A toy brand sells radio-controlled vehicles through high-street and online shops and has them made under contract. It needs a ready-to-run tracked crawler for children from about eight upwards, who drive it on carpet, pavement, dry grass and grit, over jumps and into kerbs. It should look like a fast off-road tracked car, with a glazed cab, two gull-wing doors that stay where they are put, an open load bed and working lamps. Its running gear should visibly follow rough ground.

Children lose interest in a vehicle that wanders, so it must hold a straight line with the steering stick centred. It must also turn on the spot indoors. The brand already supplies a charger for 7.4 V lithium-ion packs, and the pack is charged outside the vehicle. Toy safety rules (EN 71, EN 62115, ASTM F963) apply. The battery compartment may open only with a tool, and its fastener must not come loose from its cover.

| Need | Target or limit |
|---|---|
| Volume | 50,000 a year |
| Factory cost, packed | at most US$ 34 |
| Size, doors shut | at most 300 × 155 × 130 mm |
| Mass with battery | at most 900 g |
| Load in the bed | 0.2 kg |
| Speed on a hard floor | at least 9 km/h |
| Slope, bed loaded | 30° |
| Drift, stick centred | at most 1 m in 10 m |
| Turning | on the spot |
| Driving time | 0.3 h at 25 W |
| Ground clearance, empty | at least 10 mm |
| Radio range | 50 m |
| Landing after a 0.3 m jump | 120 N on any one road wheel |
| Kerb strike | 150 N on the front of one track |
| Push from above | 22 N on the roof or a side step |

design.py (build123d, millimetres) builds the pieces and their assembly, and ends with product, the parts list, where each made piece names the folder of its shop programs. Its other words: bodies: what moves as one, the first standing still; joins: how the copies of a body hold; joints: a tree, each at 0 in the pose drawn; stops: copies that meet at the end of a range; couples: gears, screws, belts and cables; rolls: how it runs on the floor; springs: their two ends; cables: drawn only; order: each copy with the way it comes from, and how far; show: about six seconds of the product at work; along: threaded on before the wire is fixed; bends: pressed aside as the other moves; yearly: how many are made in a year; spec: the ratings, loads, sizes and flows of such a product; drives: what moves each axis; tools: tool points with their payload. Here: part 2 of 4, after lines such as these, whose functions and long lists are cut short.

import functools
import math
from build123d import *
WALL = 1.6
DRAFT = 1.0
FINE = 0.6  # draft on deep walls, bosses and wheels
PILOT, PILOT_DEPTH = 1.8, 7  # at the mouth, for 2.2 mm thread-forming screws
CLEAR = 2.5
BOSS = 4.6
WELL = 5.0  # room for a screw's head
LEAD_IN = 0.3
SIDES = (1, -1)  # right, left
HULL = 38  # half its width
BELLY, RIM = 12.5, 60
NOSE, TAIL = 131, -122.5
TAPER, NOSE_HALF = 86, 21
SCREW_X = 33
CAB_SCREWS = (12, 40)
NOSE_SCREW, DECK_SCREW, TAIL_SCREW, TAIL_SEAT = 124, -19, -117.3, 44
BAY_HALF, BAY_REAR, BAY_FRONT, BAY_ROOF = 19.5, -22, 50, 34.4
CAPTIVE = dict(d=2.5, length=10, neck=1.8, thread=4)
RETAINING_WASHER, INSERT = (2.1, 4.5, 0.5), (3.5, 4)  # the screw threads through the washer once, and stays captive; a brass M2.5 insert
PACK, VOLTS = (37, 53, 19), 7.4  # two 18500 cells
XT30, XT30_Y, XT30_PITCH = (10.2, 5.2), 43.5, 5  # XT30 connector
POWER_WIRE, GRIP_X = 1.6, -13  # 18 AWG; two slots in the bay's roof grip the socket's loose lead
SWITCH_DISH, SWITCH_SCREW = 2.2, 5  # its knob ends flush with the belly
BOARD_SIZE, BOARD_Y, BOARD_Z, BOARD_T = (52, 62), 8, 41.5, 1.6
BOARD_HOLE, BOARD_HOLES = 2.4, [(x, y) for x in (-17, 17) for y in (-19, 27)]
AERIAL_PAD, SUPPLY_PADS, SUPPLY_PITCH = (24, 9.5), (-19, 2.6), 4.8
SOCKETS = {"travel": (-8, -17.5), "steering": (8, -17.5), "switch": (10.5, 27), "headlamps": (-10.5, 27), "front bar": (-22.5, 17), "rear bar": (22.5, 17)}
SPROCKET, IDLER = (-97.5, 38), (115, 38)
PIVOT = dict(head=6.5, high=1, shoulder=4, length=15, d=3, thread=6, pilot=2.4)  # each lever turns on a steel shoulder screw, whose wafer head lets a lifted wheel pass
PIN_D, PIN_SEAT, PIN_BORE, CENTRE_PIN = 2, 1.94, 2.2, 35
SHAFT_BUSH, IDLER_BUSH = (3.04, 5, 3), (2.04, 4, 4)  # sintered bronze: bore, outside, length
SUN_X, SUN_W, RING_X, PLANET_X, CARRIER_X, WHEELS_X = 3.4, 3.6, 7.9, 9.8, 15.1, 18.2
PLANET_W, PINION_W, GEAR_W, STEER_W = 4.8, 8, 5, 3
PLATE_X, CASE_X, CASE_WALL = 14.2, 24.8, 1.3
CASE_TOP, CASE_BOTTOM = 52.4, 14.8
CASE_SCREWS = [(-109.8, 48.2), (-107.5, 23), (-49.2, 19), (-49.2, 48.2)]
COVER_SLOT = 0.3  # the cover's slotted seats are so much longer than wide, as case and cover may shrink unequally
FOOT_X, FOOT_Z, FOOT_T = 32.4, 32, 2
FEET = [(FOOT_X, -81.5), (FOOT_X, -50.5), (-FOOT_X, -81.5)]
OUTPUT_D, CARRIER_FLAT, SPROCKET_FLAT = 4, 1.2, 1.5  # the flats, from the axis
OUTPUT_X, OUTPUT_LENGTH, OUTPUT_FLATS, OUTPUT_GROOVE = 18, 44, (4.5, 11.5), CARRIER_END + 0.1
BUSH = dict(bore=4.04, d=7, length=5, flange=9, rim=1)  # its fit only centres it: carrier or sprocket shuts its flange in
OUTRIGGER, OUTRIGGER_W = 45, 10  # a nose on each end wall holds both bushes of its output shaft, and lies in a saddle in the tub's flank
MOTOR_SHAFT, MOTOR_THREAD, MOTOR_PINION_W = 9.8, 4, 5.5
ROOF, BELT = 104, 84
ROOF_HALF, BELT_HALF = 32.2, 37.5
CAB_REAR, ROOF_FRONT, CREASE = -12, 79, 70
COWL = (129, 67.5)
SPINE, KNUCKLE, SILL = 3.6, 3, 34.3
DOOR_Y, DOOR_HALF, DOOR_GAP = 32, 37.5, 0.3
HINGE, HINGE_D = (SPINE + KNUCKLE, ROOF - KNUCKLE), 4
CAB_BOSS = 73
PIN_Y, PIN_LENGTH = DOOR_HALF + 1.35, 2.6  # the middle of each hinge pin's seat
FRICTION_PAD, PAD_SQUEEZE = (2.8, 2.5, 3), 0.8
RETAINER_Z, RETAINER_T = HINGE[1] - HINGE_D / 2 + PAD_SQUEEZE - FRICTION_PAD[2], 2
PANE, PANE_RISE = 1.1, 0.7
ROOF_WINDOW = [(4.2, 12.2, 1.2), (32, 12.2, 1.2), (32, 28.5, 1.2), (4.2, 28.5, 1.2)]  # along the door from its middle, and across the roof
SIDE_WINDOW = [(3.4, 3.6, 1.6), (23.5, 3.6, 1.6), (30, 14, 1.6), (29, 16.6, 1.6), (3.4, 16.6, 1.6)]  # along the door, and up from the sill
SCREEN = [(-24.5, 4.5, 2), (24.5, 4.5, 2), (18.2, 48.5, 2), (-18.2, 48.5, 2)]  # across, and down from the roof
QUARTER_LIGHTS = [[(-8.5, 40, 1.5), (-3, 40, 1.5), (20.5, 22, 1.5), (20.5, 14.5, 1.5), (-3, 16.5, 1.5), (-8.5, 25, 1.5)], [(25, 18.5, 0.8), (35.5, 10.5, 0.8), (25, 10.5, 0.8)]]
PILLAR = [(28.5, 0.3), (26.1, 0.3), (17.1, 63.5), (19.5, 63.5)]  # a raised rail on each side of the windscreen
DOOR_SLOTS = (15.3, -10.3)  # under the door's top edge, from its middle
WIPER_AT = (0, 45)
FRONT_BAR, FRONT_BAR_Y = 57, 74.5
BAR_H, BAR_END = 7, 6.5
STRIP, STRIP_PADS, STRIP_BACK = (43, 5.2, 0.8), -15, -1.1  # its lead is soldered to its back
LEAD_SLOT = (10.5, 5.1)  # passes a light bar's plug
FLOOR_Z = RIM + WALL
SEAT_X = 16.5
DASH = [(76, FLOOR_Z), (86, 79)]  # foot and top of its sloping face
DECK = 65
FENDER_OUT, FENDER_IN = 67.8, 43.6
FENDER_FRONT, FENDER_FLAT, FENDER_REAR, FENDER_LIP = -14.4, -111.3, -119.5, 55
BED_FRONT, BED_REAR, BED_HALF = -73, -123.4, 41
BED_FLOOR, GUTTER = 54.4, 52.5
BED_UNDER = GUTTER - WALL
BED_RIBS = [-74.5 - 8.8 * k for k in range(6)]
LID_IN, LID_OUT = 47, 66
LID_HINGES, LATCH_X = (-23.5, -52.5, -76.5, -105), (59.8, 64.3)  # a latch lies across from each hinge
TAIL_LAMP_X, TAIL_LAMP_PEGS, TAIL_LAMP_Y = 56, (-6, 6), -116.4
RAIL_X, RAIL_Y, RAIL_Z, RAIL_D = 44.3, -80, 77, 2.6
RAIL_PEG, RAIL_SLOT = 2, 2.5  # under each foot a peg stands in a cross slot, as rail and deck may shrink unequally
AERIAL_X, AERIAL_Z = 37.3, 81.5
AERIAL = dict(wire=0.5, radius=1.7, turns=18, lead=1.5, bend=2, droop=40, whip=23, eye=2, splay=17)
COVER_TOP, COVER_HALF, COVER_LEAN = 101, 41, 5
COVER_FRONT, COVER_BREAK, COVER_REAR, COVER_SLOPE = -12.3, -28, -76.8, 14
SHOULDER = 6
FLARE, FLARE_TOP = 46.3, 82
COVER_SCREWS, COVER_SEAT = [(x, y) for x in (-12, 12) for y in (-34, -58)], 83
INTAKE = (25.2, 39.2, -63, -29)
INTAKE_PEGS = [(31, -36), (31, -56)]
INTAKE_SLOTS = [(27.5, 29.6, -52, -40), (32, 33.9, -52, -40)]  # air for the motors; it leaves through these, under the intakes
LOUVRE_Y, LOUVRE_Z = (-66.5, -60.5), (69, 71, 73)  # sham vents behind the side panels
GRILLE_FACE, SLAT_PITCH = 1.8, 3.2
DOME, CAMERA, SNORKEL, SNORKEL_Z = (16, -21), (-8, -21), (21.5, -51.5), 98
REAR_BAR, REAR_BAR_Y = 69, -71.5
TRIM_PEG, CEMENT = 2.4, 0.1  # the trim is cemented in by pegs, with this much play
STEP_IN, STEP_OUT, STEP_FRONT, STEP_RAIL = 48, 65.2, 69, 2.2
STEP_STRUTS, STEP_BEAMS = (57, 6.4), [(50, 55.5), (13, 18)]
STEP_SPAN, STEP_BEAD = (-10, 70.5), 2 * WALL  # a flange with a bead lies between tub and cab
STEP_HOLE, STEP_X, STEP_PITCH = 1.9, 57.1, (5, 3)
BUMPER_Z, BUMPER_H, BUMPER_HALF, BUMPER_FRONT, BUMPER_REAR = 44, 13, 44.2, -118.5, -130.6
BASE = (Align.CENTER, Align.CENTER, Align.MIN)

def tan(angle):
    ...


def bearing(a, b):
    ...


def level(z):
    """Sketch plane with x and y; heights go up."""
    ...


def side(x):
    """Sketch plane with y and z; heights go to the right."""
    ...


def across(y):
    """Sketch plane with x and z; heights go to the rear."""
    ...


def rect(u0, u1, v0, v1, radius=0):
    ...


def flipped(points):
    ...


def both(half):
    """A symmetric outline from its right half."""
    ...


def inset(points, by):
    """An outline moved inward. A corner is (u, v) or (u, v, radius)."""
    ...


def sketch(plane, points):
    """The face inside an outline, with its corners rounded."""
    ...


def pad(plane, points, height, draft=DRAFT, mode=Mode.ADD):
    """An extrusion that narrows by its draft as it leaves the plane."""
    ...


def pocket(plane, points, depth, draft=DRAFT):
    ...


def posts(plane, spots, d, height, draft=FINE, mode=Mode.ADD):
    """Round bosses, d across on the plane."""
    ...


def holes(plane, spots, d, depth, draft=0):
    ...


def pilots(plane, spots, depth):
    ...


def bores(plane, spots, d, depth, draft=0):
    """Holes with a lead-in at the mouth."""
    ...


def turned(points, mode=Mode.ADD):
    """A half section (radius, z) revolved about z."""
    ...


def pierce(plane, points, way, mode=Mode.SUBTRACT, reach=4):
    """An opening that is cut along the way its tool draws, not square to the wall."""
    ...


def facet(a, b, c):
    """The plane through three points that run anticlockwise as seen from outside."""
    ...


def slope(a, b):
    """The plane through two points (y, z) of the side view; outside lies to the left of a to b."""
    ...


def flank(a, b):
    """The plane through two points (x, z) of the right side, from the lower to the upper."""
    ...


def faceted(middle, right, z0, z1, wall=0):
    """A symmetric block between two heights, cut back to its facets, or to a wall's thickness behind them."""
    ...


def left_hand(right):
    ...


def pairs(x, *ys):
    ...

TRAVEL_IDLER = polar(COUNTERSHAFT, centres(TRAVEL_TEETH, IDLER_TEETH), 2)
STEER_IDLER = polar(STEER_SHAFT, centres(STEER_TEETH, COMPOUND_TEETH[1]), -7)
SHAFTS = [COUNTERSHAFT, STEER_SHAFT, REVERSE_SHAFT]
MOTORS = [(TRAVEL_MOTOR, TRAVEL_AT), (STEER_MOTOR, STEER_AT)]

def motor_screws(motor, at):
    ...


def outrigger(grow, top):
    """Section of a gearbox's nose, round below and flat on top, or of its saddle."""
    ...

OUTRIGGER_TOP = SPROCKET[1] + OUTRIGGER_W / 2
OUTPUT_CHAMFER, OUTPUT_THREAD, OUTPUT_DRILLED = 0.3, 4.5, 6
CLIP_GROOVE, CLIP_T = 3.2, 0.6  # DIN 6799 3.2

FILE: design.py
def make_output_shaft():
    r, groove = OUTPUT_D / 2, OUTPUT_GROOVE - OUTPUT_X
    with BuildPart() as shaft:
        turned([(0, 0), (r - OUTPUT_CHAMFER, 0), (r, OUTPUT_CHAMFER), (r, OUTPUT_LENGTH - OUTPUT_CHAMFER), (r - OUTPUT_CHAMFER, OUTPUT_LENGTH), (0, OUTPUT_LENGTH)])
        turned(rect(CLIP_GROOVE / 2, r + 1, groove, groove + CLIP_T + 0.05), Mode.SUBTRACT)
        pocket(level(0), rect(CARRIER_FLAT, 3, -3, 3), OUTPUT_FLATS[0], 0)
        pocket(level(OUTPUT_LENGTH), rect(SPROCKET_FLAT, 3, -3, 3), -OUTPUT_FLATS[1], 0)
        holes(level(OUTPUT_LENGTH), [(0, 0)], 2, -OUTPUT_THREAD)  # M2
        holes(level(OUTPUT_LENGTH), [(0, 0)], 1.6, -OUTPUT_DRILLED)
    return shaft.part


CASE_OUTLINE = [(-114, CASE_TOP, 4.2), (-114, 23, 4), (-106, CASE_BOTTOM, 4), (-45, CASE_BOTTOM, 4.2), (-45, CASE_TOP, 4.2)]
DRUM_OUTLINE = [(-112.2, CASE_TOP, 14), (-112.2, 29.5, 7), (-103.5, 23.8, 2), (-103.5, CASE_BOTTOM + 0.6, 5), (-83, CASE_BOTTOM + 0.6, 5), (-73.8, 40, 6), (-73.8, CASE_TOP, 6)]
CASE_JOINT = PLATE_X + WALL


def case_seats(s):
    """The nose with the seats of both output bushes, the shafts' blind seats and the feet on one end wall."""
    outer, (y, z), (_, d, length) = side(s * (CASE_X + WALL)), SPROCKET, SHAFT_BUSH
    grow, seat = (HULL - WALL / 2 - CASE_X - WALL) * tan(FINE), BUSH["length"] + 0.5
    pad(outer, outrigger(grow, OUTRIGGER_TOP + grow), s * (OUTRIGGER - CASE_X - WALL), FINE)
    pad(outer, rect(y - 8, y + 8, z - 0.8, z + 0.8), s * (HULL - 2.1 - CASE_X - WALL), FINE)  # these ribs centre it between the tub's flanks
    posts(outer, SHAFTS, d + 3, s * (length + 1.4 - WALL))
    bores(side(s * CASE_X), [SPROCKET], BUSH["d"] - 0.04, s * seat)
    bores(side(s * OUTRIGGER), [SPROCKET], BUSH["d"] - 0.04, -s * seat)
    holes(side(s * (CASE_X + seat)), [SPROCKET], BUSH["d"] - 1, s * (OUTRIGGER - CASE_X - 2 * seat), FINE)
    bores(side(s * CASE_X), SHAFTS, d - 0.04, s * length)
    for x, y in FEET:
        if x * s > 0:  # slotted, so that it draws with the case
            pad(side(x), rect(y - 3.5, y + 3.5, FOOT_Z, FOOT_Z + FOOT_T), -s * (FOOT_X - CASE_X - WALL), -FINE)
            pad(side(x), rect(y - 3.5, y + 3.5, FOOT_Z, FOOT_Z + FOOT_T), s * 2.5, FINE)
            pocket(level(FOOT_Z - 1), [(x - s * 1.25, y - 1.2, 1.1), (x + s * 3, y - 1.3), (x + s * 3, y + 1.3), (x - s * 1.25, y + 1.2, 1.1)], FOOT_T + 2, 0)


def make_gear_case():
    """The drum for both planetary sets, and the plate that carries the motors. Glass-filled nylon keeps its stiffness under a hot motor."""
    idlers = [TRAVEL_IDLER, STEER_IDLER]
    with BuildPart() as case:
        pad(side(CASE_JOINT), CASE_OUTLINE, -WALL)
        pad(side(PLATE_X), inset(DRUM_OUTLINE, 0.05), -PLATE_X - CASE_X - WALL, FINE)
        posts(side(CASE_JOINT), CASE_SCREWS, BOSS, CASE_X - CASE_JOINT)
        posts(side(CASE_JOINT), idlers, 4.2, WHEELS_X - 0.2 - CASE_JOINT)
        pocket(side(CASE_JOINT), inset(DRUM_OUTLINE, CASE_WALL - 0.15), -CASE_JOINT - CASE_X, FINE)
        pilots(side(CASE_X), CASE_SCREWS, CASE_JOINT - CASE_X)
        bores(side(WHEELS_X - 0.2), idlers, PIN_D - 0.02, PLATE_X + 1 - WHEELS_X)
        for motor, at in MOTORS:
            holes(side(PLATE_X), [at], motor["boss"] + 0.1, WALL)
            holes(side(PLATE_X), motor_screws(motor, at), motor["screw"] + 0.3, WALL)
        case_seats(-1)
    return case.part


def cover_slots(plane, spots, wide, depth, draft=0):
    """Slots that point at the travel idler's pin."""
    with BuildSketch(plane) as slots:
        for spot in spots:
            with Locations(spot):
                SlotOverall(wide + COVER_SLOT, wide, rotation=bearing(TRAVEL_IDLER, spot))
    extrude(slots.sketch, depth, taper=draft, mode=Mode.SUBTRACT)


def make_gear_cover():
    idlers, seat = [TRAVEL_IDLER, STEER_IDLER], PIN_D + 0.05
    with BuildPart() as cover:
        pad(side(CASE_JOINT), CASE_OUTLINE, CASE_X + WALL - CASE_JOINT)
        pocket(side(CASE_JOINT), inset(CASE_OUTLINE, CASE_WALL), CASE_X - CASE_JOINT)
        posts(side(CASE_X), CASE_SCREWS, BOSS + 2, -1.5)  # collars that centre it on the case's bosses
        cover_slots(side(CASE_X), CASE_SCREWS, BOSS - 0.05, -1.5)
        posts(side(CASE_X + WALL), idlers, 4.4, 2)
        for spot, wide, sink in zip(idlers, (GEAR_W, 2 * STEER_W), (holes, cover_slots)):
            face = WHEELS_X + wide + 0.2
            posts(side(CASE_X), [spot], 4.4, face - CASE_X)
            sink(side(face), [spot], seat, CASE_X + 2.5 - face)
            sink(side(face), [spot], seat + 2 * LEAD_IN, LEAD_IN, 45)
        holes(side(CASE_X), CASE_SCREWS, CLEAR, WALL)
        case_seats(1)
    return cover.part


# ---------------------------------------------------------------- cab and doors

CAB_SIDE = flank((BELT_HALF, BELT), (ROOF_HALF, ROOF)).shift_origin((BELT_HALF, DOOR_Y, BELT))
CAB_QUARTER = facet((HULL + 0.2, TAPER, RIM), (NOSE_HALF + 0.2, NOSE, RIM), (ROOF_HALF, CREASE, ROOF))
CAB_SCREEN = slope((ROOF_FRONT, ROOF), COWL)
DOOR_OUTLINE = both([(DOOR_HALF - 10.5, BELT), (DOOR_HALF - 7, BELT + 3), (DOOR_HALF - 0.1, ROOF - 3.5), (DOOR_HALF, ROOF + 2)])  # from the door's middle
DOOR_PULL = 45  # the door's mould opens at this angle above the horizontal


@functools.cache
def cab_body(wall=0):
    middle = [slope((0, ROOF), (1, ROOF)), CAB_SCREEN, slope((NOSE, RIM + 5), (NOSE + 0.2, RIM)), slope((CAB_REAR, RIM), (CAB_REAR + 0.7, ROOF)), slope((CAB_REAR + 0.7, ROOF - 1.8), (CAB_REAR + 3.3, ROOF))]
    right = [flank((HULL + 0.2, RIM), (BELT_HALF, BELT)), CAB_SIDE, CAB_QUARTER, facet((ROOF_HALF - 3.5, CAB_REAR + 0.7, ROOF - 2), (HULL - 2.5, CAB_REAR, RIM + 14), (ROOF_HALF + 0.5, CAB_REAR + 4, ROOF - 2))]
    return faceted(middle, right, RIM - wall, ROOF + 1, wall)


def along_door(points):
    return [(DOOR_Y + p[0], *p[1:]) for p in points]


def step_notch():
    """A step's flange passes under the cab's side."""
    with BuildPart() as notch:
        pad(side(HULL - 2.5), rect(STEP_SPAN[0] - 0.2, STEP_SPAN[1] + 0.2, RIM - 1, RIM + STEP_BEAD), 4, 0)
    return notch.part


GROOVE = (HINGE[0] - HINGE_D / 2 - 0.1, HINGE[0] + HINGE_D / 2 + 0.1)


def pin_grooves():
    with BuildPart() as grooves:
        for s, y in pairs(1, DOOR_Y + PIN_Y, DOOR_Y - PIN_Y):
            pad(level(HINGE[1] + HINGE_D / 2), rect(s * GROOVE[0], s * GROOVE[1], y - PIN_LENGTH / 2 - 0.3, y + PIN_LENGTH / 2 + 0.3), -HINGE_D - 1, 0)
    return grooves.part


def lead_slot(y):
    """The opening under a light bar."""
    return rect(STRIP_PADS - LEAD_SLOT[0] / 2, STRIP_PADS + LEAD_SLOT[0] / 2, y - LEAD_SLOT[1] / 2, y + LEAD_SLOT[1] / 2, 0.5)


def quarter_light(light, wider, out):
    """A quarter light's outline, moved out along the way that its slide draws."""
    return sketch(CAB_QUARTER, inset(light, -wider)).translate((out, 0, 0))


def make_cab():
    screws = pairs(SCREW_X, *CAB_SCREWS)
    retainer_screws = [(0, DOOR_Y + s * PIN_Y) for s in SIDES]
    under = ROOF - WALL
    with BuildPart() as right:  # what is the same on both sides
        for light in QUARTER_LIGHTS:
            loft([quarter_light(light, 1.6, -0.2), quarter_light(light, 1.2, 0.6)], ruled=True)  # frame
        extrude(sketch(CAB_QUARTER, [(2, 5.5), (44, 1.8), (44, 3.6), (2, 7.3)]), 1.2, dir=(1, 0, 0))  # rubbing strake
        pad(CAB_SCREEN, PILLAR, 0.8, 40)
    with BuildPart() as openings:
        pad(side(SPINE), along_door(DOOR_OUTLINE), HULL, 0)
        for light in QUARTER_LIGHTS:
            loft([quarter_light(light, -0.3, -3), quarter_light(light, 0.4, 1)], ruled=True)
        add(step_notch())
    with BuildPart() as cab:
        add(cab_body())
        add(cab_body(WALL), mode=Mode.SUBTRACT)
        add([right.part, right.part.mirror(Plane.YZ)])
        add([openings.part, openings.part.mirror(Plane.YZ)], mode=Mode.SUBTRACT)
        pierce(CAB_SCREEN, SCREEN, (0, 0, 1))
        posts(level(FLOOR_Z + WALL), screws, BOSS + 0.2, CAB_BOSS - FLOOR_Z - WALL)
        for s in SIDES:
            sill = DOOR_HALF - 11
            pad(level(BELT), rect(s * SILL, s * (BELT_HALF - 1), DOOR_Y - sill, DOOR_Y + sill), -WALL)
            for y in CAB_SCREWS:
                loft([sketch(level(z), rect(s * x, s * (BELT_HALF - 0.3), y - half, y + half)) for z, x, half in ((BELT - 1, SILL, 2.5), (FLOOR_Z + WALL, SILL - 0.25, 2.25))], ruled=True)
            for _, y in retainer_screws:  # a groove between two braced cheeks for each hinge pin
                inner, outer = GROOVE
                for x0, x1, wide in ((1.8, inner - 1, 0.6), (inner - 1.3, outer + 1.5, PIN_LENGTH / 2), (outer + 1, outer + 5.5, 0.6)):
                    pad(level(under), rect(s * x0, s * x1, y - wide, y + wide), HINGE[1] - 1.4 - under, 0)
        add(pin_grooves(), mode=Mode.SUBTRACT)
        posts(level(RETAINER_Z), retainer_screws, BOSS, under - RETAINER_Z + 0.3, -FINE)
        pad(level(under), rect(-0.7, 0.7, DOOR_Y - PIN_Y, DOOR_Y + PIN_Y), RETAINER_Z - under, FINE)  # stiffens the spine
        add(posts(level(RIM), [(0, NOSE_SCREW)], BOSS, 14, -FINE, Mode.PRIVATE) & cab_body())
        pilots(level(FLOOR_Z + WALL), screws, CAB_BOSS - FLOOR_Z - 2 * WALL)
        pilots(level(RIM), [(0, NOSE_SCREW)], 8.5)
        pilots(level(RETAINER_Z), retainer_screws, ROOF - 1 - RETAINER_Z)
        holes(level(ROOF), pairs(FRONT_BAR / 2 - BAR_END / 2, FRONT_BAR_Y), CLEAR, -WALL)
        pocket(level(ROOF), lead_slot(FRONT_BAR_Y), -WALL, 0)
    return cab.part


def on_door_side(out, up):
    spot = CAB_SIDE.from_local_coords((0, up, out))
    return (spot.X, spot.Z)


LEDGE, KNEE = 4.6, 1.5


@functools.cache
def make_right_door():
    """Drawn shut."""
    x, z = HINGE
    under = ROOF - WALL
    inner = CAB_SIDE.offset(-WALL)
    inside = lambda height: inner.origin.X + (inner.origin.Z - height) * (BELT_HALF - ROOF_HALF) / (ROOF - BELT)
    pull = (math.cos(math.radians(DOOR_PULL)), 0, math.sin(math.radians(DOOR_PULL)))
    start, length = across(DOOR_Y + DOOR_HALF), 2 * DOOR_HALF
    outline = [(p[0], BELT if p[1] < BELT + 1 else p[1]) for p in inset(DOOR_OUTLINE, DOOR_GAP)]
    with BuildPart() as door:
        pad(start, [(x, ROOF), (ROOF_HALF, ROOF, KNEE), (BELT_HALF, BELT), (inside(BELT), BELT), (inside(under), under), (x + 4.5, under), (x + 1.5, z - 1.4), (x - 1.6, z - 1.4), (x - KNUCKLE, z), (x, z)], length, 0)
        add(posts(start, [HINGE], 2 * KNUCKLE, length, 0, Mode.PRIVATE) & pad(start, rect(SPINE - 1, x, z, ROOF + 1), length, 0, Mode.PRIVATE))
        pad(side(0), along_door(outline), HULL + 2, 0, Mode.INTERSECT)
        for end in SIDES:
            posts(across(DOOR_Y + end * (DOOR_HALF - 1)), [HINGE], HINGE_D, -end * (1 + PIN_LENGTH), 0)
        for window in (SIDE_WINDOW, flipped(SIDE_WINDOW)):
            frame = pad(CAB_SIDE, inset(window, -1.9), 0.5, 42, Mode.PRIVATE) - pad(CAB_SIDE, inset(window, -0.4), 0.5, -42, Mode.PRIVATE)
            add(frame)
            for u in (8, 24):  # the window's hinges
                u = math.copysign(u, window[0][0])
                pad(CAB_SIDE, rect(u - 2.2, u + 2.2, SIDE_WINDOW[-1][1] + 0.5, SIDE_WINDOW[-1][1] + 2.5), 0.75, 42)
            pierce(CAB_SIDE.offset(-0.3), window, pull, reach=2)
        for u in DOOR_SLOTS:
            pocket(CAB_SIDE, rect(u - 1.7, u + 1.7, 18.6, 19.5), -0.35, 35)
        for window in (ROOF_WINDOW, flipped(ROOF_WINDOW)):
            pierce(level(ROOF - 0.5), [(v, DOOR_Y + u, r) for u, v, r in window], pull, reach=2.5)
        ledge = Plane(CAB_SIDE.origin, x_dir=(0, 1, 0), z_dir=CAB_SIDE.y_dir)
        pad(ledge, [(-25, 1), (11.5, 1), (10.5, -LEDGE, 2), (-20, -LEDGE, 2)], 1.5, 0)
        rib = pad(CAB_SIDE, rect(-1.2, 1.2, 1, 19), LEDGE, 4, Mode.PRIVATE)
        add(rib & pad(across(DOOR_Y + 2), [on_door_side(-1, 0), on_door_side(LEDGE - 0.2, 0), (*on_door_side(LEDGE - 0.6, 13), 8), on_door_side(0, 18.5), on_door_side(-1, 18.5)], 4, 0, Mode.PRIVATE))
        split(bisect_by=level(BELT), keep=Keep.TOP)
    return door.part


def make_left_door():
    return left_hand(make_right_door())


def glazing(outline, windows, margin):
    """A clear plate that is cemented behind a wall, with its panes raised into the openings; z = 0 is the wall's inside."""
    with BuildPart() as plate:
        pad(level(0), outline, -PANE, 3)
        for window in windows:
            pad(level(0), window if not margin else inset(window, margin), PANE_RISE, 10)
    return plate.part


def make_roof_glazing():
    pane = [(u, v - 0.8 + 0.5 * (1 if v < 20 else -1), r) for u, v, r in ROOF_WINDOW]
    return glazing(rect(-34, 34, 11.2, 29.5, 1), [pane, flipped(pane)], 0.25)


def make_side_glazing():
    pane = [(u, v - 0.55, r) for u, v, r in SIDE_WINDOW]
    return glazing(both([(25, 1.6, 1), (32.5, 14, 1), (32.5, 17.5, 1)]), [pane, flipped(pane)], 0.5)


def make_windscreen():
    pane = [(u, v + 0.9, r) for u, v, r in SCREEN]
    with BuildPart() as screen:
        add(glazing(inset(pane, -1.3), [pane], 0.5))
        holes(level(-PANE), [WIPER_AT], 2, 3)
    return screen.part


@functools.cache
def make_right_quarter_glazing():
    lights = [[(u + 0.55, v + 0.35, r) for u, v, r in light] for light in QUARTER_LIGHTS]
    return glazing([(-9.2, 41.5, 1), (-2, 41.5, 1), (39.5, 9.6, 0.5), (24, 9.6, 1), (-3.4, 15.6, 1), (-9.2, 25, 1)], [inset(lights[0], 0.4)], 0)


def make_left_quarter_glazing():
    return left_hand(make_right_quarter_glazing())


def make_wiper():
    """Twin arms and the blade; z = 0 lies on the pane."""
    with BuildPart() as wiper:
        pad(level(0), rect(-3, 3, -2.2, 2, 1.5), 2.4, 3)
        for x in (-1.7, 1.7):
            pad(level(0), rect(x - 0.55, x + 0.55, -20, -1), 1.7, 3)
        pad(level(0), rect(-2.8, 2.8, -21, -18.5, 0.5), 2, 3)
        pad(level(0), [(9, -2.5), (10.1, -3.1), (-7.9, -36.6), (-9, -36)], 1.3, 3)
        posts(level(0), [(0, 0)], 2 - CEMENT, -PANE - PANE_RISE, 0)
    return wiper.part


def make_hinge_retainer():
    """Screwed up under the spine, it traps the four hinge pins and presses a rubber pad on each. They hold a door with 16 N mm, against 1.7 from its weight."""
    with BuildPart() as retainer:
        pad(level(RETAINER_Z), rect(-2.2, 2.2, -PIN_Y, PIN_Y), -RETAINER_T)
        for end in SIDES:
            pad(level(RETAINER_Z), rect(-HINGE[0] - 1.8, HINGE[0] + 1.8, end * (PIN_Y - 2.8), end * (PIN_Y + 2.6), 1), -RETAINER_T)
        holes(level(RETAINER_Z), [(0, s * PIN_Y) for s in SIDES], CLEAR, -RETAINER_T)
    return retainer.part


def make_interior():
    def furniture(wall):
        """Seats, side consoles, tunnel and dashboard, or the hollows under them."""
        z = FLOOR_Z
        blocks = [(rect(-4.5, 4.5, 30, 90, 2), rect(-3.8, 3.8, 33, 90, 2), 72), (both([(30, DASH[0][0], 2), (22, 106, 2)]), both([(26, DASH[1][0], 2), (19.5, 103, 2)]), DASH[1][1])]
        for x in (SEAT_X, -SEAT_X):
            blocks += [(rect(x - 11, x + 11, 0, 38, 3), rect(x - 10, x + 10, 1, 36, 3), 71), (rect(x - 10.5, x + 10.5, -6, 14, 2.5), rect(x - 9, x + 9, -4.8, 3, 2.5), 90), (rect(x - 6, x + 6, -5.5, 12, 2), rect(x - 5, x + 5, -4.2, 1.8, 2), 97)]
        for s in SIDES:  # each hides a screw boss of the cab
            blocks.append((rect(s * 19, s * 35.4, -4, CAB_SCREWS[0] - 3, 2), rect(s * 19.5, s * 34.6, -3.3, CAB_SCREWS[0] - 3.6, 2), BELT - 3))
        return [loft([sketch(level(z), inset(foot, wall)), sketch(level(top - wall), inset(head, wall))], ruled=True, mode=Mode.PRIVATE) for foot, head, top in blocks]

    with BuildPart() as interior:
        pad(level(FLOOR_Z), both([(HULL - 1.9, CAB_REAR + 2, 2), (HULL - 1.9, TAPER - 3, 2), (24, 114, 2)]), WALL)
        add(furniture(0))
        add(furniture(1.4), mode=Mode.SUBTRACT)
        holes(level(FLOOR_Z), pairs(SCREW_X, *CAB_SCREWS), CLEAR, WALL)
        pocket(level(FLOOR_Z), rect(-34, -23.5, 67, 72.5, 0.5), WALL, 0)  # for the light bar's lead and plug
    return interior.part


def make_steering_wheel():
    with BuildPart() as wheel:
        with Locations((0, 0, 5)):
            Torus(6.5, 0.9)
        posts(level(5), [(0, 0)], 4, -5)
        posts(level(5), [(0, 0)], 4, 1)
        for height in (0.6, -0.6):
            spoke = pad(level(5), rect(1, 6.4, -0.8, 0.8), height, 5, Mode.PRIVATE)
            with PolarLocations(0, 3, 90):
                add(spoke)
    return wheel.part


BAR_POCKET = 1.9  # half its depth


def light_bar(length):
    """The lamps shine along +y. Lens and strip go in from below, and the roof shuts them in."""
    half, strip = length / 2, STRIP[0] / 2 + 0.3

    def block(x0, x1, proud):
        loft([sketch(level(0), rect(x0, x1, -4.2 - proud, 3.3 + proud)), sketch(level(BAR_H + proud), rect(x0 + 0.2, x1 - 0.2, -3 - proud, 3.15 + proud))], ruled=True)

    with BuildPart() as bar:
        block(BAR_END - half - 1, half - BAR_END + 1, -0.3)
        for s in SIDES:
            block(s * (half - BAR_END / 2) - BAR_END / 2, s * (half - BAR_END / 2) + BAR_END / 2, 0)
            if half - BAR_END > strip + 3:
                pocket(level(0), rect(s * (strip + 1.3), s * (half - BAR_END + 0.5), -BAR_POCKET, BAR_POCKET), STRIP[1] + 0.2, FINE)
        pocket(level(0), rect(-strip, strip, STRIP_BACK - 0.1, BAR_POCKET), STRIP[1] + 0.2, FINE)
        pocket(level(0), rect(2 - strip, strip - 2, -BAR_POCKET, 0), STRIP[1] + 0.2, FINE)
        pocket(level(0), rect(STRIP_PADS - 4.5, STRIP_PADS + 4.5, STRIP_BACK - 1.3, 0), STRIP[1] / 2 + 0.8, FINE)  # room for the lead and its solder
        pocket(level(0), rect(1.8 - strip, strip - 1.8, 0, 5), STRIP[1] - 0.6)
        pilots(level(0), pairs(half - BAR_END / 2, 0), 5.8)
    return bar.part


def make_front_light_bar():
    return light_bar(FRONT_BAR)


def make_rear_light_bar():
    return light_bar(REAR_BAR)


def make_bar_lens():
    """Frosted, so that the colours mix. z = 0 lies against the inside of the bar's front wall; the pads at its ends hold the strip back."""
    half, high = STRIP[0] / 2, STRIP[1]
    with BuildPart() as lens:
        pad(level(0), rect(-half, half, 0, high), -1.1)
        pad(level(0), rect(1.8 - half, half - 1.8, 0, high - 0.75), 1.1, 3)
        for s in SIDES:
            pad(level(-1.1), rect(s * (half - 1.4), s * (half - 0.05), 0.05, high - 0.05), 1.1 + STRIP_BACK + STRIP[2] + 0.15 - BAR_POCKET)
    return lens.part


def make_lamp_strip():
    with BuildPart() as board:
        Box(*STRIP, align=BASE)
    return board.part


def make_main_board():
    with BuildPart() as board:
        pad(level(0), rect(-BOARD_SIZE[0] / 2, BOARD_SIZE[0] / 2, -BOARD_SIZE[1] / 2, BOARD_SIZE[1] / 2), BOARD_T, 0)
        holes(level(0), BOARD_HOLES, BOARD_HOLE, BOARD_T)
        for (x, y), pitch, d in ((SUPPLY_PADS, SUPPLY_PITCH, POWER_WIRE), (SOCKETS["travel"], XT30_PITCH, 1.9), (SOCKETS["steering"], XT30_PITCH, 1.9)):
            holes(level(0), [(x + s * pitch / 2, y) for s in SIDES], d, BOARD_T)
    return board.part

# ---------------------------------------------------------------- rear deck


def fender_profile(wall=0):
    """Side view of a fender's skin, from inside if a wall is given."""
    return [(0, DECK - wall), (FENDER_FLAT + wall, DECK - wall), (FENDER_FLAT + wall - 0.3, DECK - 1 - wall * 0.9), (FENDER_REAR + wall, DECK - 1.6 - wall * 0.9, 7.5 - wall), (FENDER_REAR + wall - 0.3, FENDER_LIP - wall), (0, FENDER_LIP - wall)]


FENDER_SKIRT = [(5, RIM), (-109, RIM), (-115, FENDER_LIP), (FENDER_REAR - 5, FENDER_LIP)]  # its lower edge


def bed_floor(lift):
    """Half of the floor's section; its middle is raised over the gearbox."""
    return [(33, GUTTER + lift), (29.5, BED_FLOOR + lift)]


def above_floor(lift, mode):
    pad(across(0), [(-60, DECK + 5), (60, DECK + 5), (60, GUTTER + lift), *bed_floor(lift), *flipped(bed_floor(lift)), (-60, GUTTER + lift)], 140, 0, mode)


TAILGATE = [both([(FENDER_IN + grow / 6, FENDER_FLAT + 2), (FENDER_IN + grow / 6, -119.8 - grow / 3), (31.5, BED_REAR - 3.5 - grow)]) for grow in (0, 1.6)]  # its top and its foot


def make_deck():
    plan = both([(COVER_HALF, COVER_FRONT), (COVER_HALF + 1, FENDER_FRONT), (LID_IN + 1, FENDER_FRONT), (FENDER_OUT, FENDER_FRONT - 3.6, 1.5), (FENDER_OUT, FENDER_REAR - 5)])
    bed = both([(BED_HALF, BED_FRONT), (BED_HALF, -118.8), (33.5, BED_REAR)])
    lids = [[(LID_IN, -20.2, 1), (LID_OUT, -22, 1.5), (LID_OUT, -57.8, 1.5), (LID_IN, -56.8, 1)], rect(LID_IN - 0.3, LID_OUT - 0.4, -109.6, -73.2, 1.5)]

    with BuildPart() as skin:  # fenders and the plate between them
        pad(level(RIM), plan, DECK - RIM, 1.5)
        pad(level(RIM), plan, FENDER_LIP - RIM, -1.5)
        pad(side(-70), fender_profile(), 140, 0, Mode.INTERSECT)
        add(pad(level(FENDER_LIP - 1), inset(plan, WALL - 0.15), DECK - FENDER_LIP, 1.5, Mode.PRIVATE) & pad(side(-70), fender_profile(WALL), 140, 0, Mode.PRIVATE), mode=Mode.SUBTRACT)
        pocket(side(-70), [*FENDER_SKIRT, (FENDER_REAR - 5, 40), (5, 40)], 140, 0)
    with BuildPart() as tray:
        pad(level(DECK), inset(bed, -WALL), BED_UNDER - DECK)
        above_floor(-WALL, Mode.INTERSECT)
    with BuildPart() as tailgate:
        loft([sketch(level(DECK), TAILGATE[0]), sketch(level(BED_UNDER), TAILGATE[1])], ruled=True)
        under_fender = pad(side(-70), [*fender_profile(WALL)[:-1], (FENDER_REAR + WALL - 0.4, BED_UNDER - 1), (0, BED_UNDER - 1)], 140, 0, Mode.PRIVATE)
        add(under_fender - pad(level(DECK), rect(0.4 - FENDER_IN, FENDER_IN - 0.4, -130, FENDER_FLAT + 1.8), -16, DRAFT, Mode.PRIVATE), mode=Mode.SUBTRACT)
        pocket(level(BED_UNDER - 1), [(-FENDER_IN + 2, FENDER_FLAT + 3), (FENDER_IN - 2, FENDER_FLAT + 3), *inset(bed, -0.5)[1:5]], 12)
        pocket(level(BED_UNDER), rect(-29, 29, BED_REAR - 3.6, BED_REAR - 1.5), 8, 3.5)
        pad(level(BED_UNDER), rect(-26, 26, BED_REAR - 5.5, BED_REAR - 4.3), 6.5, 2)
        for s in SIDES:  # hinges
            pad(level(BED_UNDER), rect(s * 25.8, s * 31.2, BED_REAR - 6.3, BED_REAR - 3.9), 4, 2)
            pad(level(BED_UNDER), rect(s * 27, s * 30, BED_REAR - 5.6, BED_REAR - 3.7), 10, 2)
    with BuildPart() as hollow:
        pad(level(DECK), bed, GUTTER - 1 - DECK)
        above_floor(0, Mode.INTERSECT)
    with BuildPart() as ribs:
        for y in BED_RIBS:
            edge = [(5.3, y + 1.6), (9.6, y - 0.5), (29.5, y - 0.5), (33.5, y - 1.2), (BED_HALF + 0.5, y - 1.2)]
            strip = [*flipped(edge), *edge]
            pad(level(GUTTER - 0.5), strip + [(u, v + 2.4) for u, v in reversed(strip)], 4, 0)
        above_floor(0.5, Mode.SUBTRACT)

    with BuildPart() as deck:
        add([skin.part, tray.part, tailgate.part])
        add(hollow.part - ribs.part, mode=Mode.SUBTRACT)
        pocket(side(-FENDER_IN - 0.5), [(FENDER_FLAT + 0.3, DECK + 1), (FENDER_FLAT - 0.24, DECK - 0.8), (BUMPER_REAR, DECK - 0.8), (BUMPER_REAR, DECK + 1)], 2 * FENDER_IN + 1, 0)  # the tailgate's rim is a step lower
        for s in SIDES:
            pad(level(DECK - WALL), rect(s * (HULL - WALL), s * HULL, BED_FRONT + WALL + 0.5, COVER_FRONT - 1), RIM + WALL - DECK)  # stands on the tub's rim
            pad(level(BED_UNDER), rect(s * (HULL - WALL), s * HULL, SPROCKET[0] - OUTRIGGER_W / 2 + 0.1, SPROCKET[0] + OUTRIGGER_W / 2 - 0.1), OUTRIGGER_TOP + 0.1 - BED_UNDER, FINE)  # shuts the gearbox's saddle
            for lid in lids:
                lid = lid if s > 0 else flipped(lid)
                add(pad(level(DECK), inset(lid, -0.3), -0.4, 5, Mode.PRIVATE) - pad(level(DECK), inset(lid, 0.3), -0.4, -5, Mode.PRIVATE), mode=Mode.SUBTRACT)
            for y in LID_HINGES:  # a hinge has a leaf on the lid and a knuckle over the seam; a latch has a pointed nose
                pad(level(DECK - 0.4), rect(s * (LID_IN - 0.9), s * (LID_IN + 2), y - 1.3, y + 1.3), 0.9, 5)
                pad(across(y + 1.5), [(s * (LID_IN + u), DECK + v, r) for u, v, r in ((-0.8, -0.4, 0), (0.6, -0.4, 0), (0.5, 1.1, 0.55), (-0.7, 1.1, 0.55))], 3, 0)
                nose, heel = LATCH_X
                pad(level(DECK), [(s * u, y - 1.4 + v, 0.4) for u, v in ((nose, 0), (nose + 1.2, -1.3), (heel, -1.3), (heel, 1.3), (nose + 1.2, 1.3))], 0.8, 10)
                pocket(level(DECK + 0.8), rect(s * (nose + 1.5), s * (nose + 2), y - 2.3, y - 0.5), -0.3, 10)
        lamp_pegs = [(s * TAIL_LAMP_X + x, TAIL_LAMP_Y) for s in SIDES for x in TAIL_LAMP_PEGS]
        add(posts(level(FENDER_LIP), lamp_pegs, 4, 8, -FINE, Mode.PRIVATE) & pad(side(-70), fender_profile(0.5), 140, 0, Mode.PRIVATE))
        holes(level(FENDER_LIP), lamp_pegs, 1.8 + CEMENT, 3.5)
        posts(level(DECK), pairs(SCREW_X, DECK_SCREW), BOSS, 3)
        posts(level(DECK), pairs(SCREW_X, DECK_SCREW), BOSS, RIM - DECK)
        pilots(level(RIM), pairs(SCREW_X, DECK_SCREW), 6.6)
        posts(level(GUTTER - 0.1), pairs(SCREW_X, TAIL_SCREW), BOSS, TAIL_SEAT + 0.1 - GUTTER)
        pilots(level(TAIL_SEAT), pairs(SCREW_X, TAIL_SCREW), PILOT_DEPTH)
        posts(level(COVER_SEAT), COVER_SCREWS, WELL + 2.8, DECK - COVER_SEAT, -DRAFT)  # the engine cover's screws come up these
        holes(level(COVER_SEAT - WALL), COVER_SCREWS, WELL, DECK - COVER_SEAT - 1, -DRAFT)
        holes(level(COVER_SEAT), COVER_SCREWS, CLEAR, -WALL)
        pocket(level(DECK), rect(-6, 6, -54, -38, 3), -WALL, 0)  # for the light bar's lead and plug
        for s in SIDES:  # the motors' heat rises through these
            pocket(level(DECK), rect(s * 18, s * 35, -68, -25, 3), -WALL, 0)
        with BuildSketch(level(DECK)) as rail_slots:
            with Locations(*pairs(RAIL_X, RAIL_Y)):
                SlotOverall(RAIL_SLOT, RAIL_PEG + CEMENT)
        extrude(rail_slots.sketch, -WALL, mode=Mode.SUBTRACT)
    return deck.part


def make_tail_lamp():
    """z = 0 lies under the fender's lip."""
    rear = FENDER_REAR - TAIL_LAMP_Y
    with BuildPart() as lamp:
        pad(level(0), both([(10.3, 1.6), (10.3, rear - 0.8), (6.5, rear - 2.2)]), -1.3)
        loft([sketch(level(z), both([(10.2, rear + 1.2), (10.2, rear - 0.7 + back), (6.5, rear - 2.1 + back)])) for z, back in ((-1.3, 0), (-4, 0.6))], ruled=True)
        posts(level(0), [(x, 0) for x in TAIL_LAMP_PEGS], 1.8, 3, 0)
    return lamp.part


def make_roll_rail():
    """Drawn flat, as it is moulded: y is the height over the deck, z points to the rear."""
    high, foot = RAIL_Z - DECK, RAIL_X
    with BuildPart() as rail:
        with BuildLine() as path:
            FilletPolyline((-foot, 0.8), (-foot, 4), (-AERIAL_X - 1.5, high), (AERIAL_X + 1.5, high), (foot, 4), (foot, 0.8), radius=3)
        with BuildSketch(Plane((-foot, 0.8, 0), x_dir=(1, 0, 0), z_dir=(0, 1, 0))):
            Circle(RAIL_D / 2)
        sweep(path=path.wire())
        pad(level(0), rect(-33, 33, high - 0.6, high + 0.6), RAIL_Y + GRILLE_FACE - COVER_REAR - high * tan(DRAFT), FINE)  # cemented along a slat of the grille
        for s in SIDES:
            upright = Plane((0, 0, 0), x_dir=(1, 0, 0), z_dir=(0, 1, 0))
            oval = pad(upright.offset(-1), [(s * (foot - 3), -1.5), (s * (foot + 1.8), -1.5, 1.4), (s * (foot + 1.7), 7.8, 3), (s * (foot - 3), 7.8)], 3, 0, Mode.PRIVATE)
            for depth in (1.4, -7.7):  # the foot
                add(pad(level(0), rect(s * (foot - 2.2), s * (foot + 1.6), 0, 1.5, 0.4), depth, FINE, Mode.PRIVATE) & oval)
            posts(upright.offset(0.5), [(s * foot, 0)], RAIL_PEG, -WALL - 1.5, 0)
            posts(upright.offset(high + 2), [(s * AERIAL_X, 0)], 4, -2, 24)
            posts(upright.offset(high + 2), [(s * AERIAL_X, 0)], 4, AERIAL_Z - RAIL_Z - 2, 0)
            posts(upright.offset(AERIAL_Z - DECK), [(s * AERIAL_X, 0)], 2 * AERIAL["radius"] - AERIAL["wire"] - CEMENT, 3, 0)
    return rail.part


def aerial_top():
    return AERIAL["wire"] / 2 + AERIAL["turns"] * (AERIAL["wire"] + 0.02)


@functools.cache
def make_right_aerial():
    """A close-wound spring whose wire runs on as a whip, bent down, and ends in an eye."""
    r, wire, top = AERIAL["radius"], AERIAL["wire"], aerial_top()
    with BuildPart() as aerial:
        with BuildLine(side(r)) as path:
            lead = Line((0, top), (AERIAL["lead"], top))
            bend = JernArc(lead @ 1, lead % 1, AERIAL["bend"], -AERIAL["droop"])
            whip = PolarLine(bend @ 1, AERIAL["whip"], direction=bend % 1)
            JernArc(whip @ 1, whip % 1, AERIAL["eye"], 300)
        with BuildSketch(Plane((r, 0, top), z_dir=(0, 1, 0))):
            Circle(wire / 2)
        sweep(path=path.wire())
        turned(rect(r - wire / 2 - 0.02, r + wire / 2 + 0.02, 0, top + wire / 2 + 0.02))
    return aerial.part


def make_left_aerial():
    return left_hand(make_right_aerial())


# ---------------------------------------------------------------- engine cover


def cover_top(y):
    return COVER_TOP - max(COVER_BREAK - y, 0) * tan(COVER_SLOPE)


def cover_half(z):
    return COVER_HALF - (z - DECK) * tan(COVER_LEAN)


COVER_BACK = slope((COVER_REAR, DECK), (COVER_REAR + 10 * tan(DRAFT), DECK + 10))
COVER_FLARE = flank((FLARE, DECK), (cover_half(FLARE_TOP), FLARE_TOP))
INTAKE_SEAT = facet((INTAKE[0], INTAKE[3], cover_top(INTAKE[3]) - 1.5), (INTAKE[0], INTAKE[2], cover_top(INTAKE[2]) - 1.5), (INTAKE[1], INTAKE[3], cover_top(INTAKE[3]) - 8.5))


@functools.cache
def cover_body(wall=0):
    """The cover's hump with its round shoulders; with a wall, the room in it."""
    rows = [(COVER_FRONT + 0.5, 2.4), (COVER_FRONT - 1.6, 0.7), (COVER_FRONT - 4, 0), (COVER_BREAK, 0), (COVER_REAR - 1, 0)]

    def section(y, less):
        top, low = cover_top(y) - less * 0.6 - wall, DECK - abs(wall)
        return sketch(across(y - wall * 0.5 * bool(less)), both([(cover_half(low) - less - wall, low), (cover_half(top) - less - wall, top, SHOULDER - wall)]))

    with BuildPart() as hump:
        loft([section(*row) for row in rows], ruled=True)
        for plane in (COVER_BACK, slope((COVER_FRONT - 10 * tan(DRAFT), DECK + 10), (COVER_FRONT, DECK))):
            split(bisect_by=plane.offset(-wall), keep=Keep.BOTTOM)
    return hump.part


PANEL_EDGE = [(19.7, -28, COVER_TOP + 1.2), (20, -42, COVER_TOP - 0.6), (22, -68, cover_top(-68) + 0.5)]


def cover_swellings(wall=0):
    """The flared skirts and the raised centre panel."""
    flares = faceted([slope((-21, FLARE_TOP), (-17, DECK)), slope((-72, DECK), (-70, FLARE_TOP))], [COVER_FLARE], DECK - wall, FLARE_TOP + 1, wall)
    front, ridge, rear = PANEL_EDGE
    foot = (24.6, ridge[1], cover_top(ridge[1]))
    tops = [slope(front[1:], (front[1] + 2, COVER_TOP - 0.2)), slope(ridge[1:], front[1:]), slope(rear[1:], ridge[1:]), slope((rear[1] + 0.5, 85), (rear[1] + 1, 100))]
    bevels = [facet(ridge, rear, foot), facet(front, ridge, foot)]
    panel = faceted(tops, bevels, 88 - wall, 110, wall) & pad(level(80), rect(wall - 24.8, 24.8 - wall, -70, -20 - wall), 30, mode=Mode.PRIVATE)
    return [flares, panel]


def intake_block(grow, lift):
    """What stands over the intake's sloping seat."""
    with BuildPart() as block:
        pad(level(DECK + 10), rect(INTAKE[0] - grow, INTAKE[1] + 6, INTAKE[2] - grow, INTAKE[3] + grow, 1.5), 30, -FINE)
        split(bisect_by=INTAKE_SEAT.offset(lift), keep=Keep.TOP)
    return block.part


def air_slots(s):
    for x0, x1, y0, y1 in INTAKE_SLOTS:
        pocket(level(COVER_SEAT), rect(s * x0, s * x1, y0, y1, 0.6), 20, 0)


REAR_BAR_SEAT = slope((REAR_BAR_Y, cover_top(REAR_BAR_Y)), (COVER_BREAK, COVER_TOP))


@functools.cache
def cover_room():
    with BuildPart() as room:
        add([cover_body(WALL), *cover_swellings(WALL)])
        add([intake_block(WALL, -WALL), intake_block(WALL, -WALL).mirror(Plane.YZ)], mode=Mode.SUBTRACT)
    return room.part


def make_engine_cover():
    with BuildPart() as cover:
        add([cover_body(), *cover_swellings()])
        posts(level(SNORKEL_Z), [SNORKEL], 6.4, -4, -DRAFT)
        add([intake_block(0, 0), intake_block(0, 0).mirror(Plane.YZ)], mode=Mode.SUBTRACT)
        add(cover_room(), mode=Mode.SUBTRACT)
        for spot in COVER_SCREWS:
            add(posts(level(COVER_SEAT), [spot], BOSS - 0.2, 25, -FINE, Mode.PRIVATE) & cover_room())
            pilots(level(COVER_SEAT), [spot], cover_top(spot[1]) - COVER_SEAT - 0.8)
        pegs = [DOME, CAMERA, SNORKEL] + [(s * x, y) for s in SIDES for x, y in INTAKE_PEGS]
        holes(level(COVER_SEAT), pegs, TRIM_PEG + CEMENT, 25)
        for s in SIDES:
            air_slots(s)
        for s in SIDES:  # drain slots at the panel's corners, and louvres
            pocket(level(COVER_TOP + 1.5), rect(s * 21.8, s * 23.6, COVER_BREAK, COVER_BREAK + 1), -1.1)
            for z in LOUVRE_Z:
                skin = COVER_FLARE.intersect(Axis((0, 0, z), (1, 0, 0))).X
                pocket(level(z), rect(s * (skin - 0.6), s * (skin + 1), *LOUVRE_Y), 1.8, -DRAFT)
        bar = REAR_BAR_SEAT.from_local_coords((0, 0, -WALL / 2)).Y
        holes(level(COVER_SEAT), pairs(REAR_BAR / 2 - BAR_END / 2, bar), 3, 12)
        pocket(level(COVER_SEAT), lead_slot(bar), 12, 0)
    return cover.part


@functools.cache
def make_right_intake():
    """A louvred tray that follows the cover's shoulder."""
    outline = rect(INTAKE[0] + 0.1, INTAKE[1], INTAKE[2] + 0.1, INTAKE[3] - 0.1, 1.6)
    low, floor = cover_top(INTAKE[2]) - 9, INTAKE_SEAT.offset(1.3)
    with BuildPart() as hollow:
        pad(level(low), inset(outline, 1.6), 25, -FINE)
        split(bisect_by=floor, keep=Keep.TOP)
    with BuildPart() as fins:
        for x in (30.8, 35):
            loft([sketch(level(low), rect(x - 0.7, x + 0.7, INTAKE[2] + 0.5, -36)), sketch(level(COVER_TOP), rect(x - 0.45, x + 0.45, INTAKE[2] + 0.7, -49))], ruled=True)
        add(cover_body(), mode=Mode.INTERSECT)
    with BuildPart() as intake:
        pad(level(low), outline, 25, FINE)
        rims = [sketch(across(y), [(0, DECK), (INTAKE[1] + 1.2, DECK), (INTAKE[1] + 1.2, cover_top(y) + 0.8, 5.5), (0, cover_top(y) + 0.8)]) for y in (COVER_BREAK, COVER_REAR)]
        loft(rims, ruled=True, mode=Mode.INTERSECT)
        split(bisect_by=INTAKE_SEAT, keep=Keep.TOP)
        add(hollow.part - fins.part, mode=Mode.SUBTRACT)
        air_slots(1)
        for x, y in INTAKE_PEGS:
            seat = INTAKE_SEAT.intersect(Axis((x, y, 0), (0, 0, 1)))
            posts(level(seat.Z + 0.75), [(x, y)], TRIM_PEG, -6.5, 0)
    return intake.part


def make_left_intake():
    return left_hand(make_right_intake())


def make_side_panel():
    """The glossy plate on each flared skirt; y runs up its slope."""
    outline = both([(16.5, 0.8, 1), (18.5, 17.3, 1)])
    with BuildPart() as panel:
        pad(level(0), outline, 1.5, 10)
        pocket(level(1.5), inset(outline, 1.6), -0.5, 30)
    return panel.part


def make_grille():
    """z points to the rear from the cover's back wall."""
    with BuildPart() as grille:
        pad(level(0), rect(-34.5, 34.5, 2, 22, 2), 1.1)
        pad(level(1.1), rect(-34, 34, 19.4, 21.6, 1), 1, 15)
        for y in (RAIL_Z - DECK + k * SLAT_PITCH for k in range(-2, 3)):
            pad(level(1.1), rect(-33.3, 33.3, y - 0.65, y + 0.65), 0.6, 15)
        for x in (-33.2, -9, 9, 33.2):
            pad(level(1.1), rect(x - 0.7, x + 0.7, 2.8, 20), GRILLE_FACE - 1.1, 10)
    return grille.part


def trim_peg():
    posts(level(0), [(0, 0)], TRIM_PEG, -3, 0)


def make_dome():
    """The beacon. It is cored from below, round its peg."""
    with BuildPart() as dome:
        turned([(0, 0), (4.7, 0), (4.6, 1.3, 0.4), (3.9, 1.5), (3.65, 14.6, 3.5), (0, 14.6)])
        turned([(TRIM_PEG / 2, 0), (2.7, 0), (2.45, 11.8), (TRIM_PEG / 2 + 0.15, 11.8)], Mode.SUBTRACT)
        trim_peg()
    return dome.part


def make_camera():
    """A small block on a round foot; its mould opens along y."""
    with BuildPart() as camera:
        turned([(0, -3), (TRIM_PEG / 2, -3), (TRIM_PEG / 2, 0), (2.9, 0), (2.9, 1.2), (2, 1.6), (2, 4.2), (0, 4.2)])
        for s in SIDES:
            pad(across(0), rect(-2.6, 2.6, 3.8, 8.6, 0.6), s * 2.1, 2)
        holes(across(2.1), [(0, 6.2)], 2.6, 1.2, 5)
    return camera.part


def make_snorkel():
    """A knob with a hood that points to the rear; its mould opens along x."""
    with BuildPart() as snorkel:
        turned([(0, -3), (TRIM_PEG / 2, -3), (TRIM_PEG / 2, 0), (2.2, 0), (2.2, 2.5), (0, 2.5)])
        with Locations((0, 0, 2)):
            Cylinder(3.8, 3.6, align=BASE)
        fillet(snorkel.edges().sort_by(Axis.Z)[-1], 2.2)
        for s in SIDES:
            loft([sketch(side(0), [(-1, 2.1), (-6, 2.1), (-5.6, 3.6), (-1, 5.2)]), sketch(side(s * 2.4), [(-1, 2.2), (-4, 2.2), (-3.8, 3.2), (-1, 4.4)])], ruled=True)
    return snorkel.part


# ---------------------------------------------------------------- steps


def arch(width, height):
    """Section of a rail that is round on top and stands on the parting."""
    top = width / 2 - height * tan(1.5)
    return [(-width / 2, 0), (width / 2, 0), (top, height, top - 0.1), (-top, height, top - 0.1)]


@functools.cache
def make_right_step():
    inner = HULL + 0.5
    fender = lambda x: FENDER_FRONT + 0.3 - 3.6 * max(x - LID_IN - 1, 0) / (FENDER_OUT - LID_IN - 1)
    rails = [([(STEP_OUT, fender(STEP_OUT - STEP_RAIL / 2)), (STEP_OUT, STEP_FRONT), (inner, STEP_FRONT)], 7, 4), ([(STEP_IN, STEP_STRUTS[0]), (STEP_IN, 13), (inner + 2, 6)], 6, 3.6), ([(STEP_IN, fender(STEP_IN) + 0.3), (STEP_IN, STEP_STRUTS[1])], 0, 2.8)]
    rows = [(45 - k * STEP_PITCH[1], k % 2) for k in range(9)] + [(3.5 - k * STEP_PITCH[1], 1 - k % 2) for k in range(7)]
    spots = [(STEP_X + n * STEP_PITCH[0], y) for y, short in rows for n in ((-0.5, 0.5) if short else (-1, 0, 1))]
    with BuildPart() as step:
        pad(level(RIM), [(STEP_IN, fender(STEP_IN) + 0.3), (STEP_OUT, fender(STEP_OUT) + 0.3), (STEP_OUT, STEP_STRUTS[0]), (inner, STEP_STRUTS[0]), (inner, STEP_STRUTS[1]), (STEP_IN, STEP_STRUTS[1])], WALL)
        pad(level(RIM), rect(inner, STEP_IN + 1, FENDER_FRONT + 2.5, -6), WALL)
        pad(level(RIM), rect(HULL - 8.5, inner, STEP_SPAN[0] + 2, STEP_STRUTS[0] + 6, 1.5), WALL)
        pad(level(RIM), rect(HULL - 1.7, HULL + 2.2, *STEP_SPAN), STEP_BEAD)
        pad(level(RIM), rect(HULL + 0.05, HULL + 1.5, STEP_SPAN[0] + 0.3, STEP_SPAN[1] - 0.3), -5, FINE)  # bears on the tub's flank when the step is pushed down
        holes(level(RIM), [(SCREW_X, y) for y in CAB_SCREWS], CLEAR, WALL)
        for y0, y1 in STEP_BEAMS:  # cross members, with a ramp at the rear
            pad(side(STEP_IN), [(y0, FLOOR_Z), (y1, FLOOR_Z), (y1 - 0.3, FLOOR_Z + 0.9), (y0 + 3, FLOOR_Z + 0.9)], STEP_OUT - STEP_IN, 0)
        for points, radius, height in rails:
            with BuildLine(level(RIM), mode=Mode.PRIVATE) as path:
                FilletPolyline(*points, radius=radius) if radius else Line(*points)
            way = Vector(*points[1]) - Vector(*points[0])
            sweep(sketch(Plane((*points[0], RIM), x_dir=(-way.Y, way.X, 0), z_dir=way), arch(STEP_RAIL, height)), path.wire())
        for y in STEP_STRUTS:  # round struts that rise to the cab stand on thin webs
            foot = Plane((inner, y, RIM), x_dir=(0, 1, 0), z_dir=(1, 0, 0))
            strut = extrude(sketch(foot, arch(2.2, 10.5)), math.hypot(STEP_OUT - inner, 6.8), dir=(STEP_OUT - inner, 0, -6.8), mode=Mode.PRIVATE)
            add(strut.split(level(RIM), Keep.TOP))
        holes(level(RIM), spots, STEP_HOLE, WALL)
    return step.part


def make_left_step():
    return left_hand(make_right_step())


# ---------------------------------------------------------------- bought parts


def screw(d, length, head, high, point):
    """A pan head with a cross recess; the shank points to -z."""
    tip, taper = point
    with BuildPart() as part:
        turned([(0, -length), (tip / 2, -length), (d / 2, taper - length), (d / 2, 0), (head / 2, 0), (head / 2, high * 0.55), (head * 0.32, high), (0, high)])
        for u, v in ((0.27 * head, 0.25), (0.25, 0.27 * head)):
            pocket(level(high), rect(-u, u, -v, v), -0.45 * high, 0)
    return part.part


def make_tapping_screw(length):
    return screw(2.2, length, 4.2, 1.83, (0.4, 1.76))


def make_pivot_screw():
    d, shoulder, length = PIVOT["d"], PIVOT["shoulder"] / 2, PIVOT["length"]
    with BuildPart() as part:
        add(screw(d, length + PIVOT["thread"], PIVOT["head"], PIVOT["high"], (0.7 * d, 0.5)))
        turned([(0, 0), (shoulder, 0), (shoulder, LEAD_IN - length), (shoulder - LEAD_IN, -length), (0, -length)])
    return part.part


def make_hatch_screw():
    with BuildPart() as part:
        add(make_machine_screw(CAPTIVE["d"], CAPTIVE["length"]))
        turned(rect(CAPTIVE["neck"] / 2, CAPTIVE["d"], CAPTIVE["thread"] - CAPTIVE["length"], 0), Mode.SUBTRACT)
    return part.part


def make_insert():
    with BuildPart() as insert:
        turned(rect(CAPTIVE["d"] / 2, INSERT[0] / 2, -INSERT[1], 0))
    return insert.part


def make_switch_screw():
    return screw(2, SWITCH_SCREW, 3.5, 1.4, (0.4, 1.2))


LOCKED_SCREWS = {"Travel motor screw": (2.5, 5), "Steering motor screw": (2, 4), "Sprocket screw": (2, 4)}  # ISO 7045, with a locking patch


def make_machine_screw(d, length):
    return screw(d, length, 2 * d, {2: 1.6, 2.5: 2.1}[d], (0.75 * d, 0.12 * d))


def make_pin(length):
    r = PIN_D / 2
    with BuildPart() as pin:
        turned([(0, 0), (r - 0.2, 0), (r, 0.2), (r, length - 0.2), (r - 0.2, length), (0, length)])
    return pin.part


def make_washer(bore, d, thick):
    with BuildPart() as washer:
        turned(rect(bore / 2, d / 2, 0, thick))
    return washer.part


def make_bush():
    """z = 0 is the face under its flange."""
    bore, r, flange = BUSH["bore"] / 2, BUSH["d"] / 2, BUSH["flange"] / 2
    with BuildPart() as bush:
        turned([(bore, BUSH["rim"]), (flange, BUSH["rim"]), (flange, 0), (r, 0), (r, 0.3 - BUSH["length"]), (r - 0.3, -BUSH["length"]), (bore, -BUSH["length"])])
    return bush.part


def make_clip():
    with BuildPart() as clip:
        turned(rect(CLIP_GROOVE / 2, 3.5, 0, CLIP_T))
        pocket(level(0), [(0, -1.35), (1.5, -1.35), (4, -2.2), (4, 2.2), (1.5, 1.35), (0, 1.35)], CLIP_T, 0)
    return clip.part


def motor_tabs(motor):
    return [(s * 0.32 * motor["d"], 0) for s in SIDES]


def make_motor(motor):
    """Can, bearing bosses and terminals; the shaft points along +z from the mounting face."""
    long, flat = motor["length"], motor["flat"] / 2
    with BuildPart() as can:
        turned([(0, 2.2), (motor["boss"] / 2, 2.2), (motor["boss"] / 2, 0), (motor["d"] / 2, 0, 0.8), (motor["d"] / 2, -long, 0.8), (motor["boss"] / 2, -long), (motor["boss"] / 2, -long - 2.5), (0, -long - 2.5)])
        if motor["flat"] < motor["d"]:
            pad(level(3), rect(-20, 20, -flat, flat), -long - 6, 0, Mode.INTERSECT)
        for u, _ in motor_tabs(motor):
            pad(level(-long), rect(u - 0.2, u + 0.2, -1.2, 1.2), -3.5, 0)
        holes(level(2.2), [(0, 0)], motor["shaft"] + 0.06, -long - 5)
        holes(level(-4), [(0, 0)], 0.62 * motor["flat"], 8 - long)
        holes(level(0), pairs(motor["pitch"] / 2, 0), motor["screw"], -MOTOR_THREAD)
    return can.part


def make_rotor(motor):
    with BuildPart() as rotor:
        posts(level(MOTOR_SHAFT), [(0, 0)], motor["shaft"], -MOTOR_SHAFT - motor["length"] - 2.8, 0)  # its tail stands out, and takes the force when the pinion is pressed on
        posts(level(-4.1), [(0, 0)], 0.62 * motor["flat"] - 0.6, 8.2 - motor["length"], 0)
    return rotor.part


def make_battery():
    with BuildPart() as pack:
        pad(across(PACK[1] / 2), rect(-PACK[0] / 2, PACK[0] / 2, 0, PACK[2], 8), PACK[1], 0)
    return pack.part


DRAWN_IN = 0.4


def make_foam_pad():
    with BuildPart() as foam:
        Box(20, 40, BAY_ROOF - BELLY - WALL - PACK[2] + DRAWN_IN, align=BASE)
    return foam.part


def make_friction_pad():
    with BuildPart() as rubber:
        Box(*FRICTION_PAD[:2], FRICTION_PAD[2] - PAD_SQUEEZE + DRAWN_IN, align=BASE)
    return rubber.part


def make_socket(wide, deep, high):
    """A connector's shroud, open at the top; one corner is keyed."""
    with BuildPart() as socket:
        Box(wide, deep, high, align=BASE)
        pocket(level(high), plug_section(wide, deep), 1.5 - high, 0)
    return socket.part


def plug_section(wide, deep):
    u, v = wide / 2 - 0.6, deep / 2 - 0.6
    return [(-u, -v), (u, -v), (u, v - 1), (u - 1, v), (-u, v)]


def make_plug(wide, deep, high, grip):
    with BuildPart() as plug:
        pad(level(high), inset(plug_section(wide, deep), -0.02), 1.5 - high, 0)
        pad(level(high), rect(-wide / 2, wide / 2, -deep / 2, deep / 2), grip, 0)
    return plug.part


POWER_PLUG, SMALL_PLUG, BAR_PLUG = (*XT30, 9, 7), (5.9, 4.5, 6, 2), (9.9, 4.5, 6, 2)  # XT30, JST PH
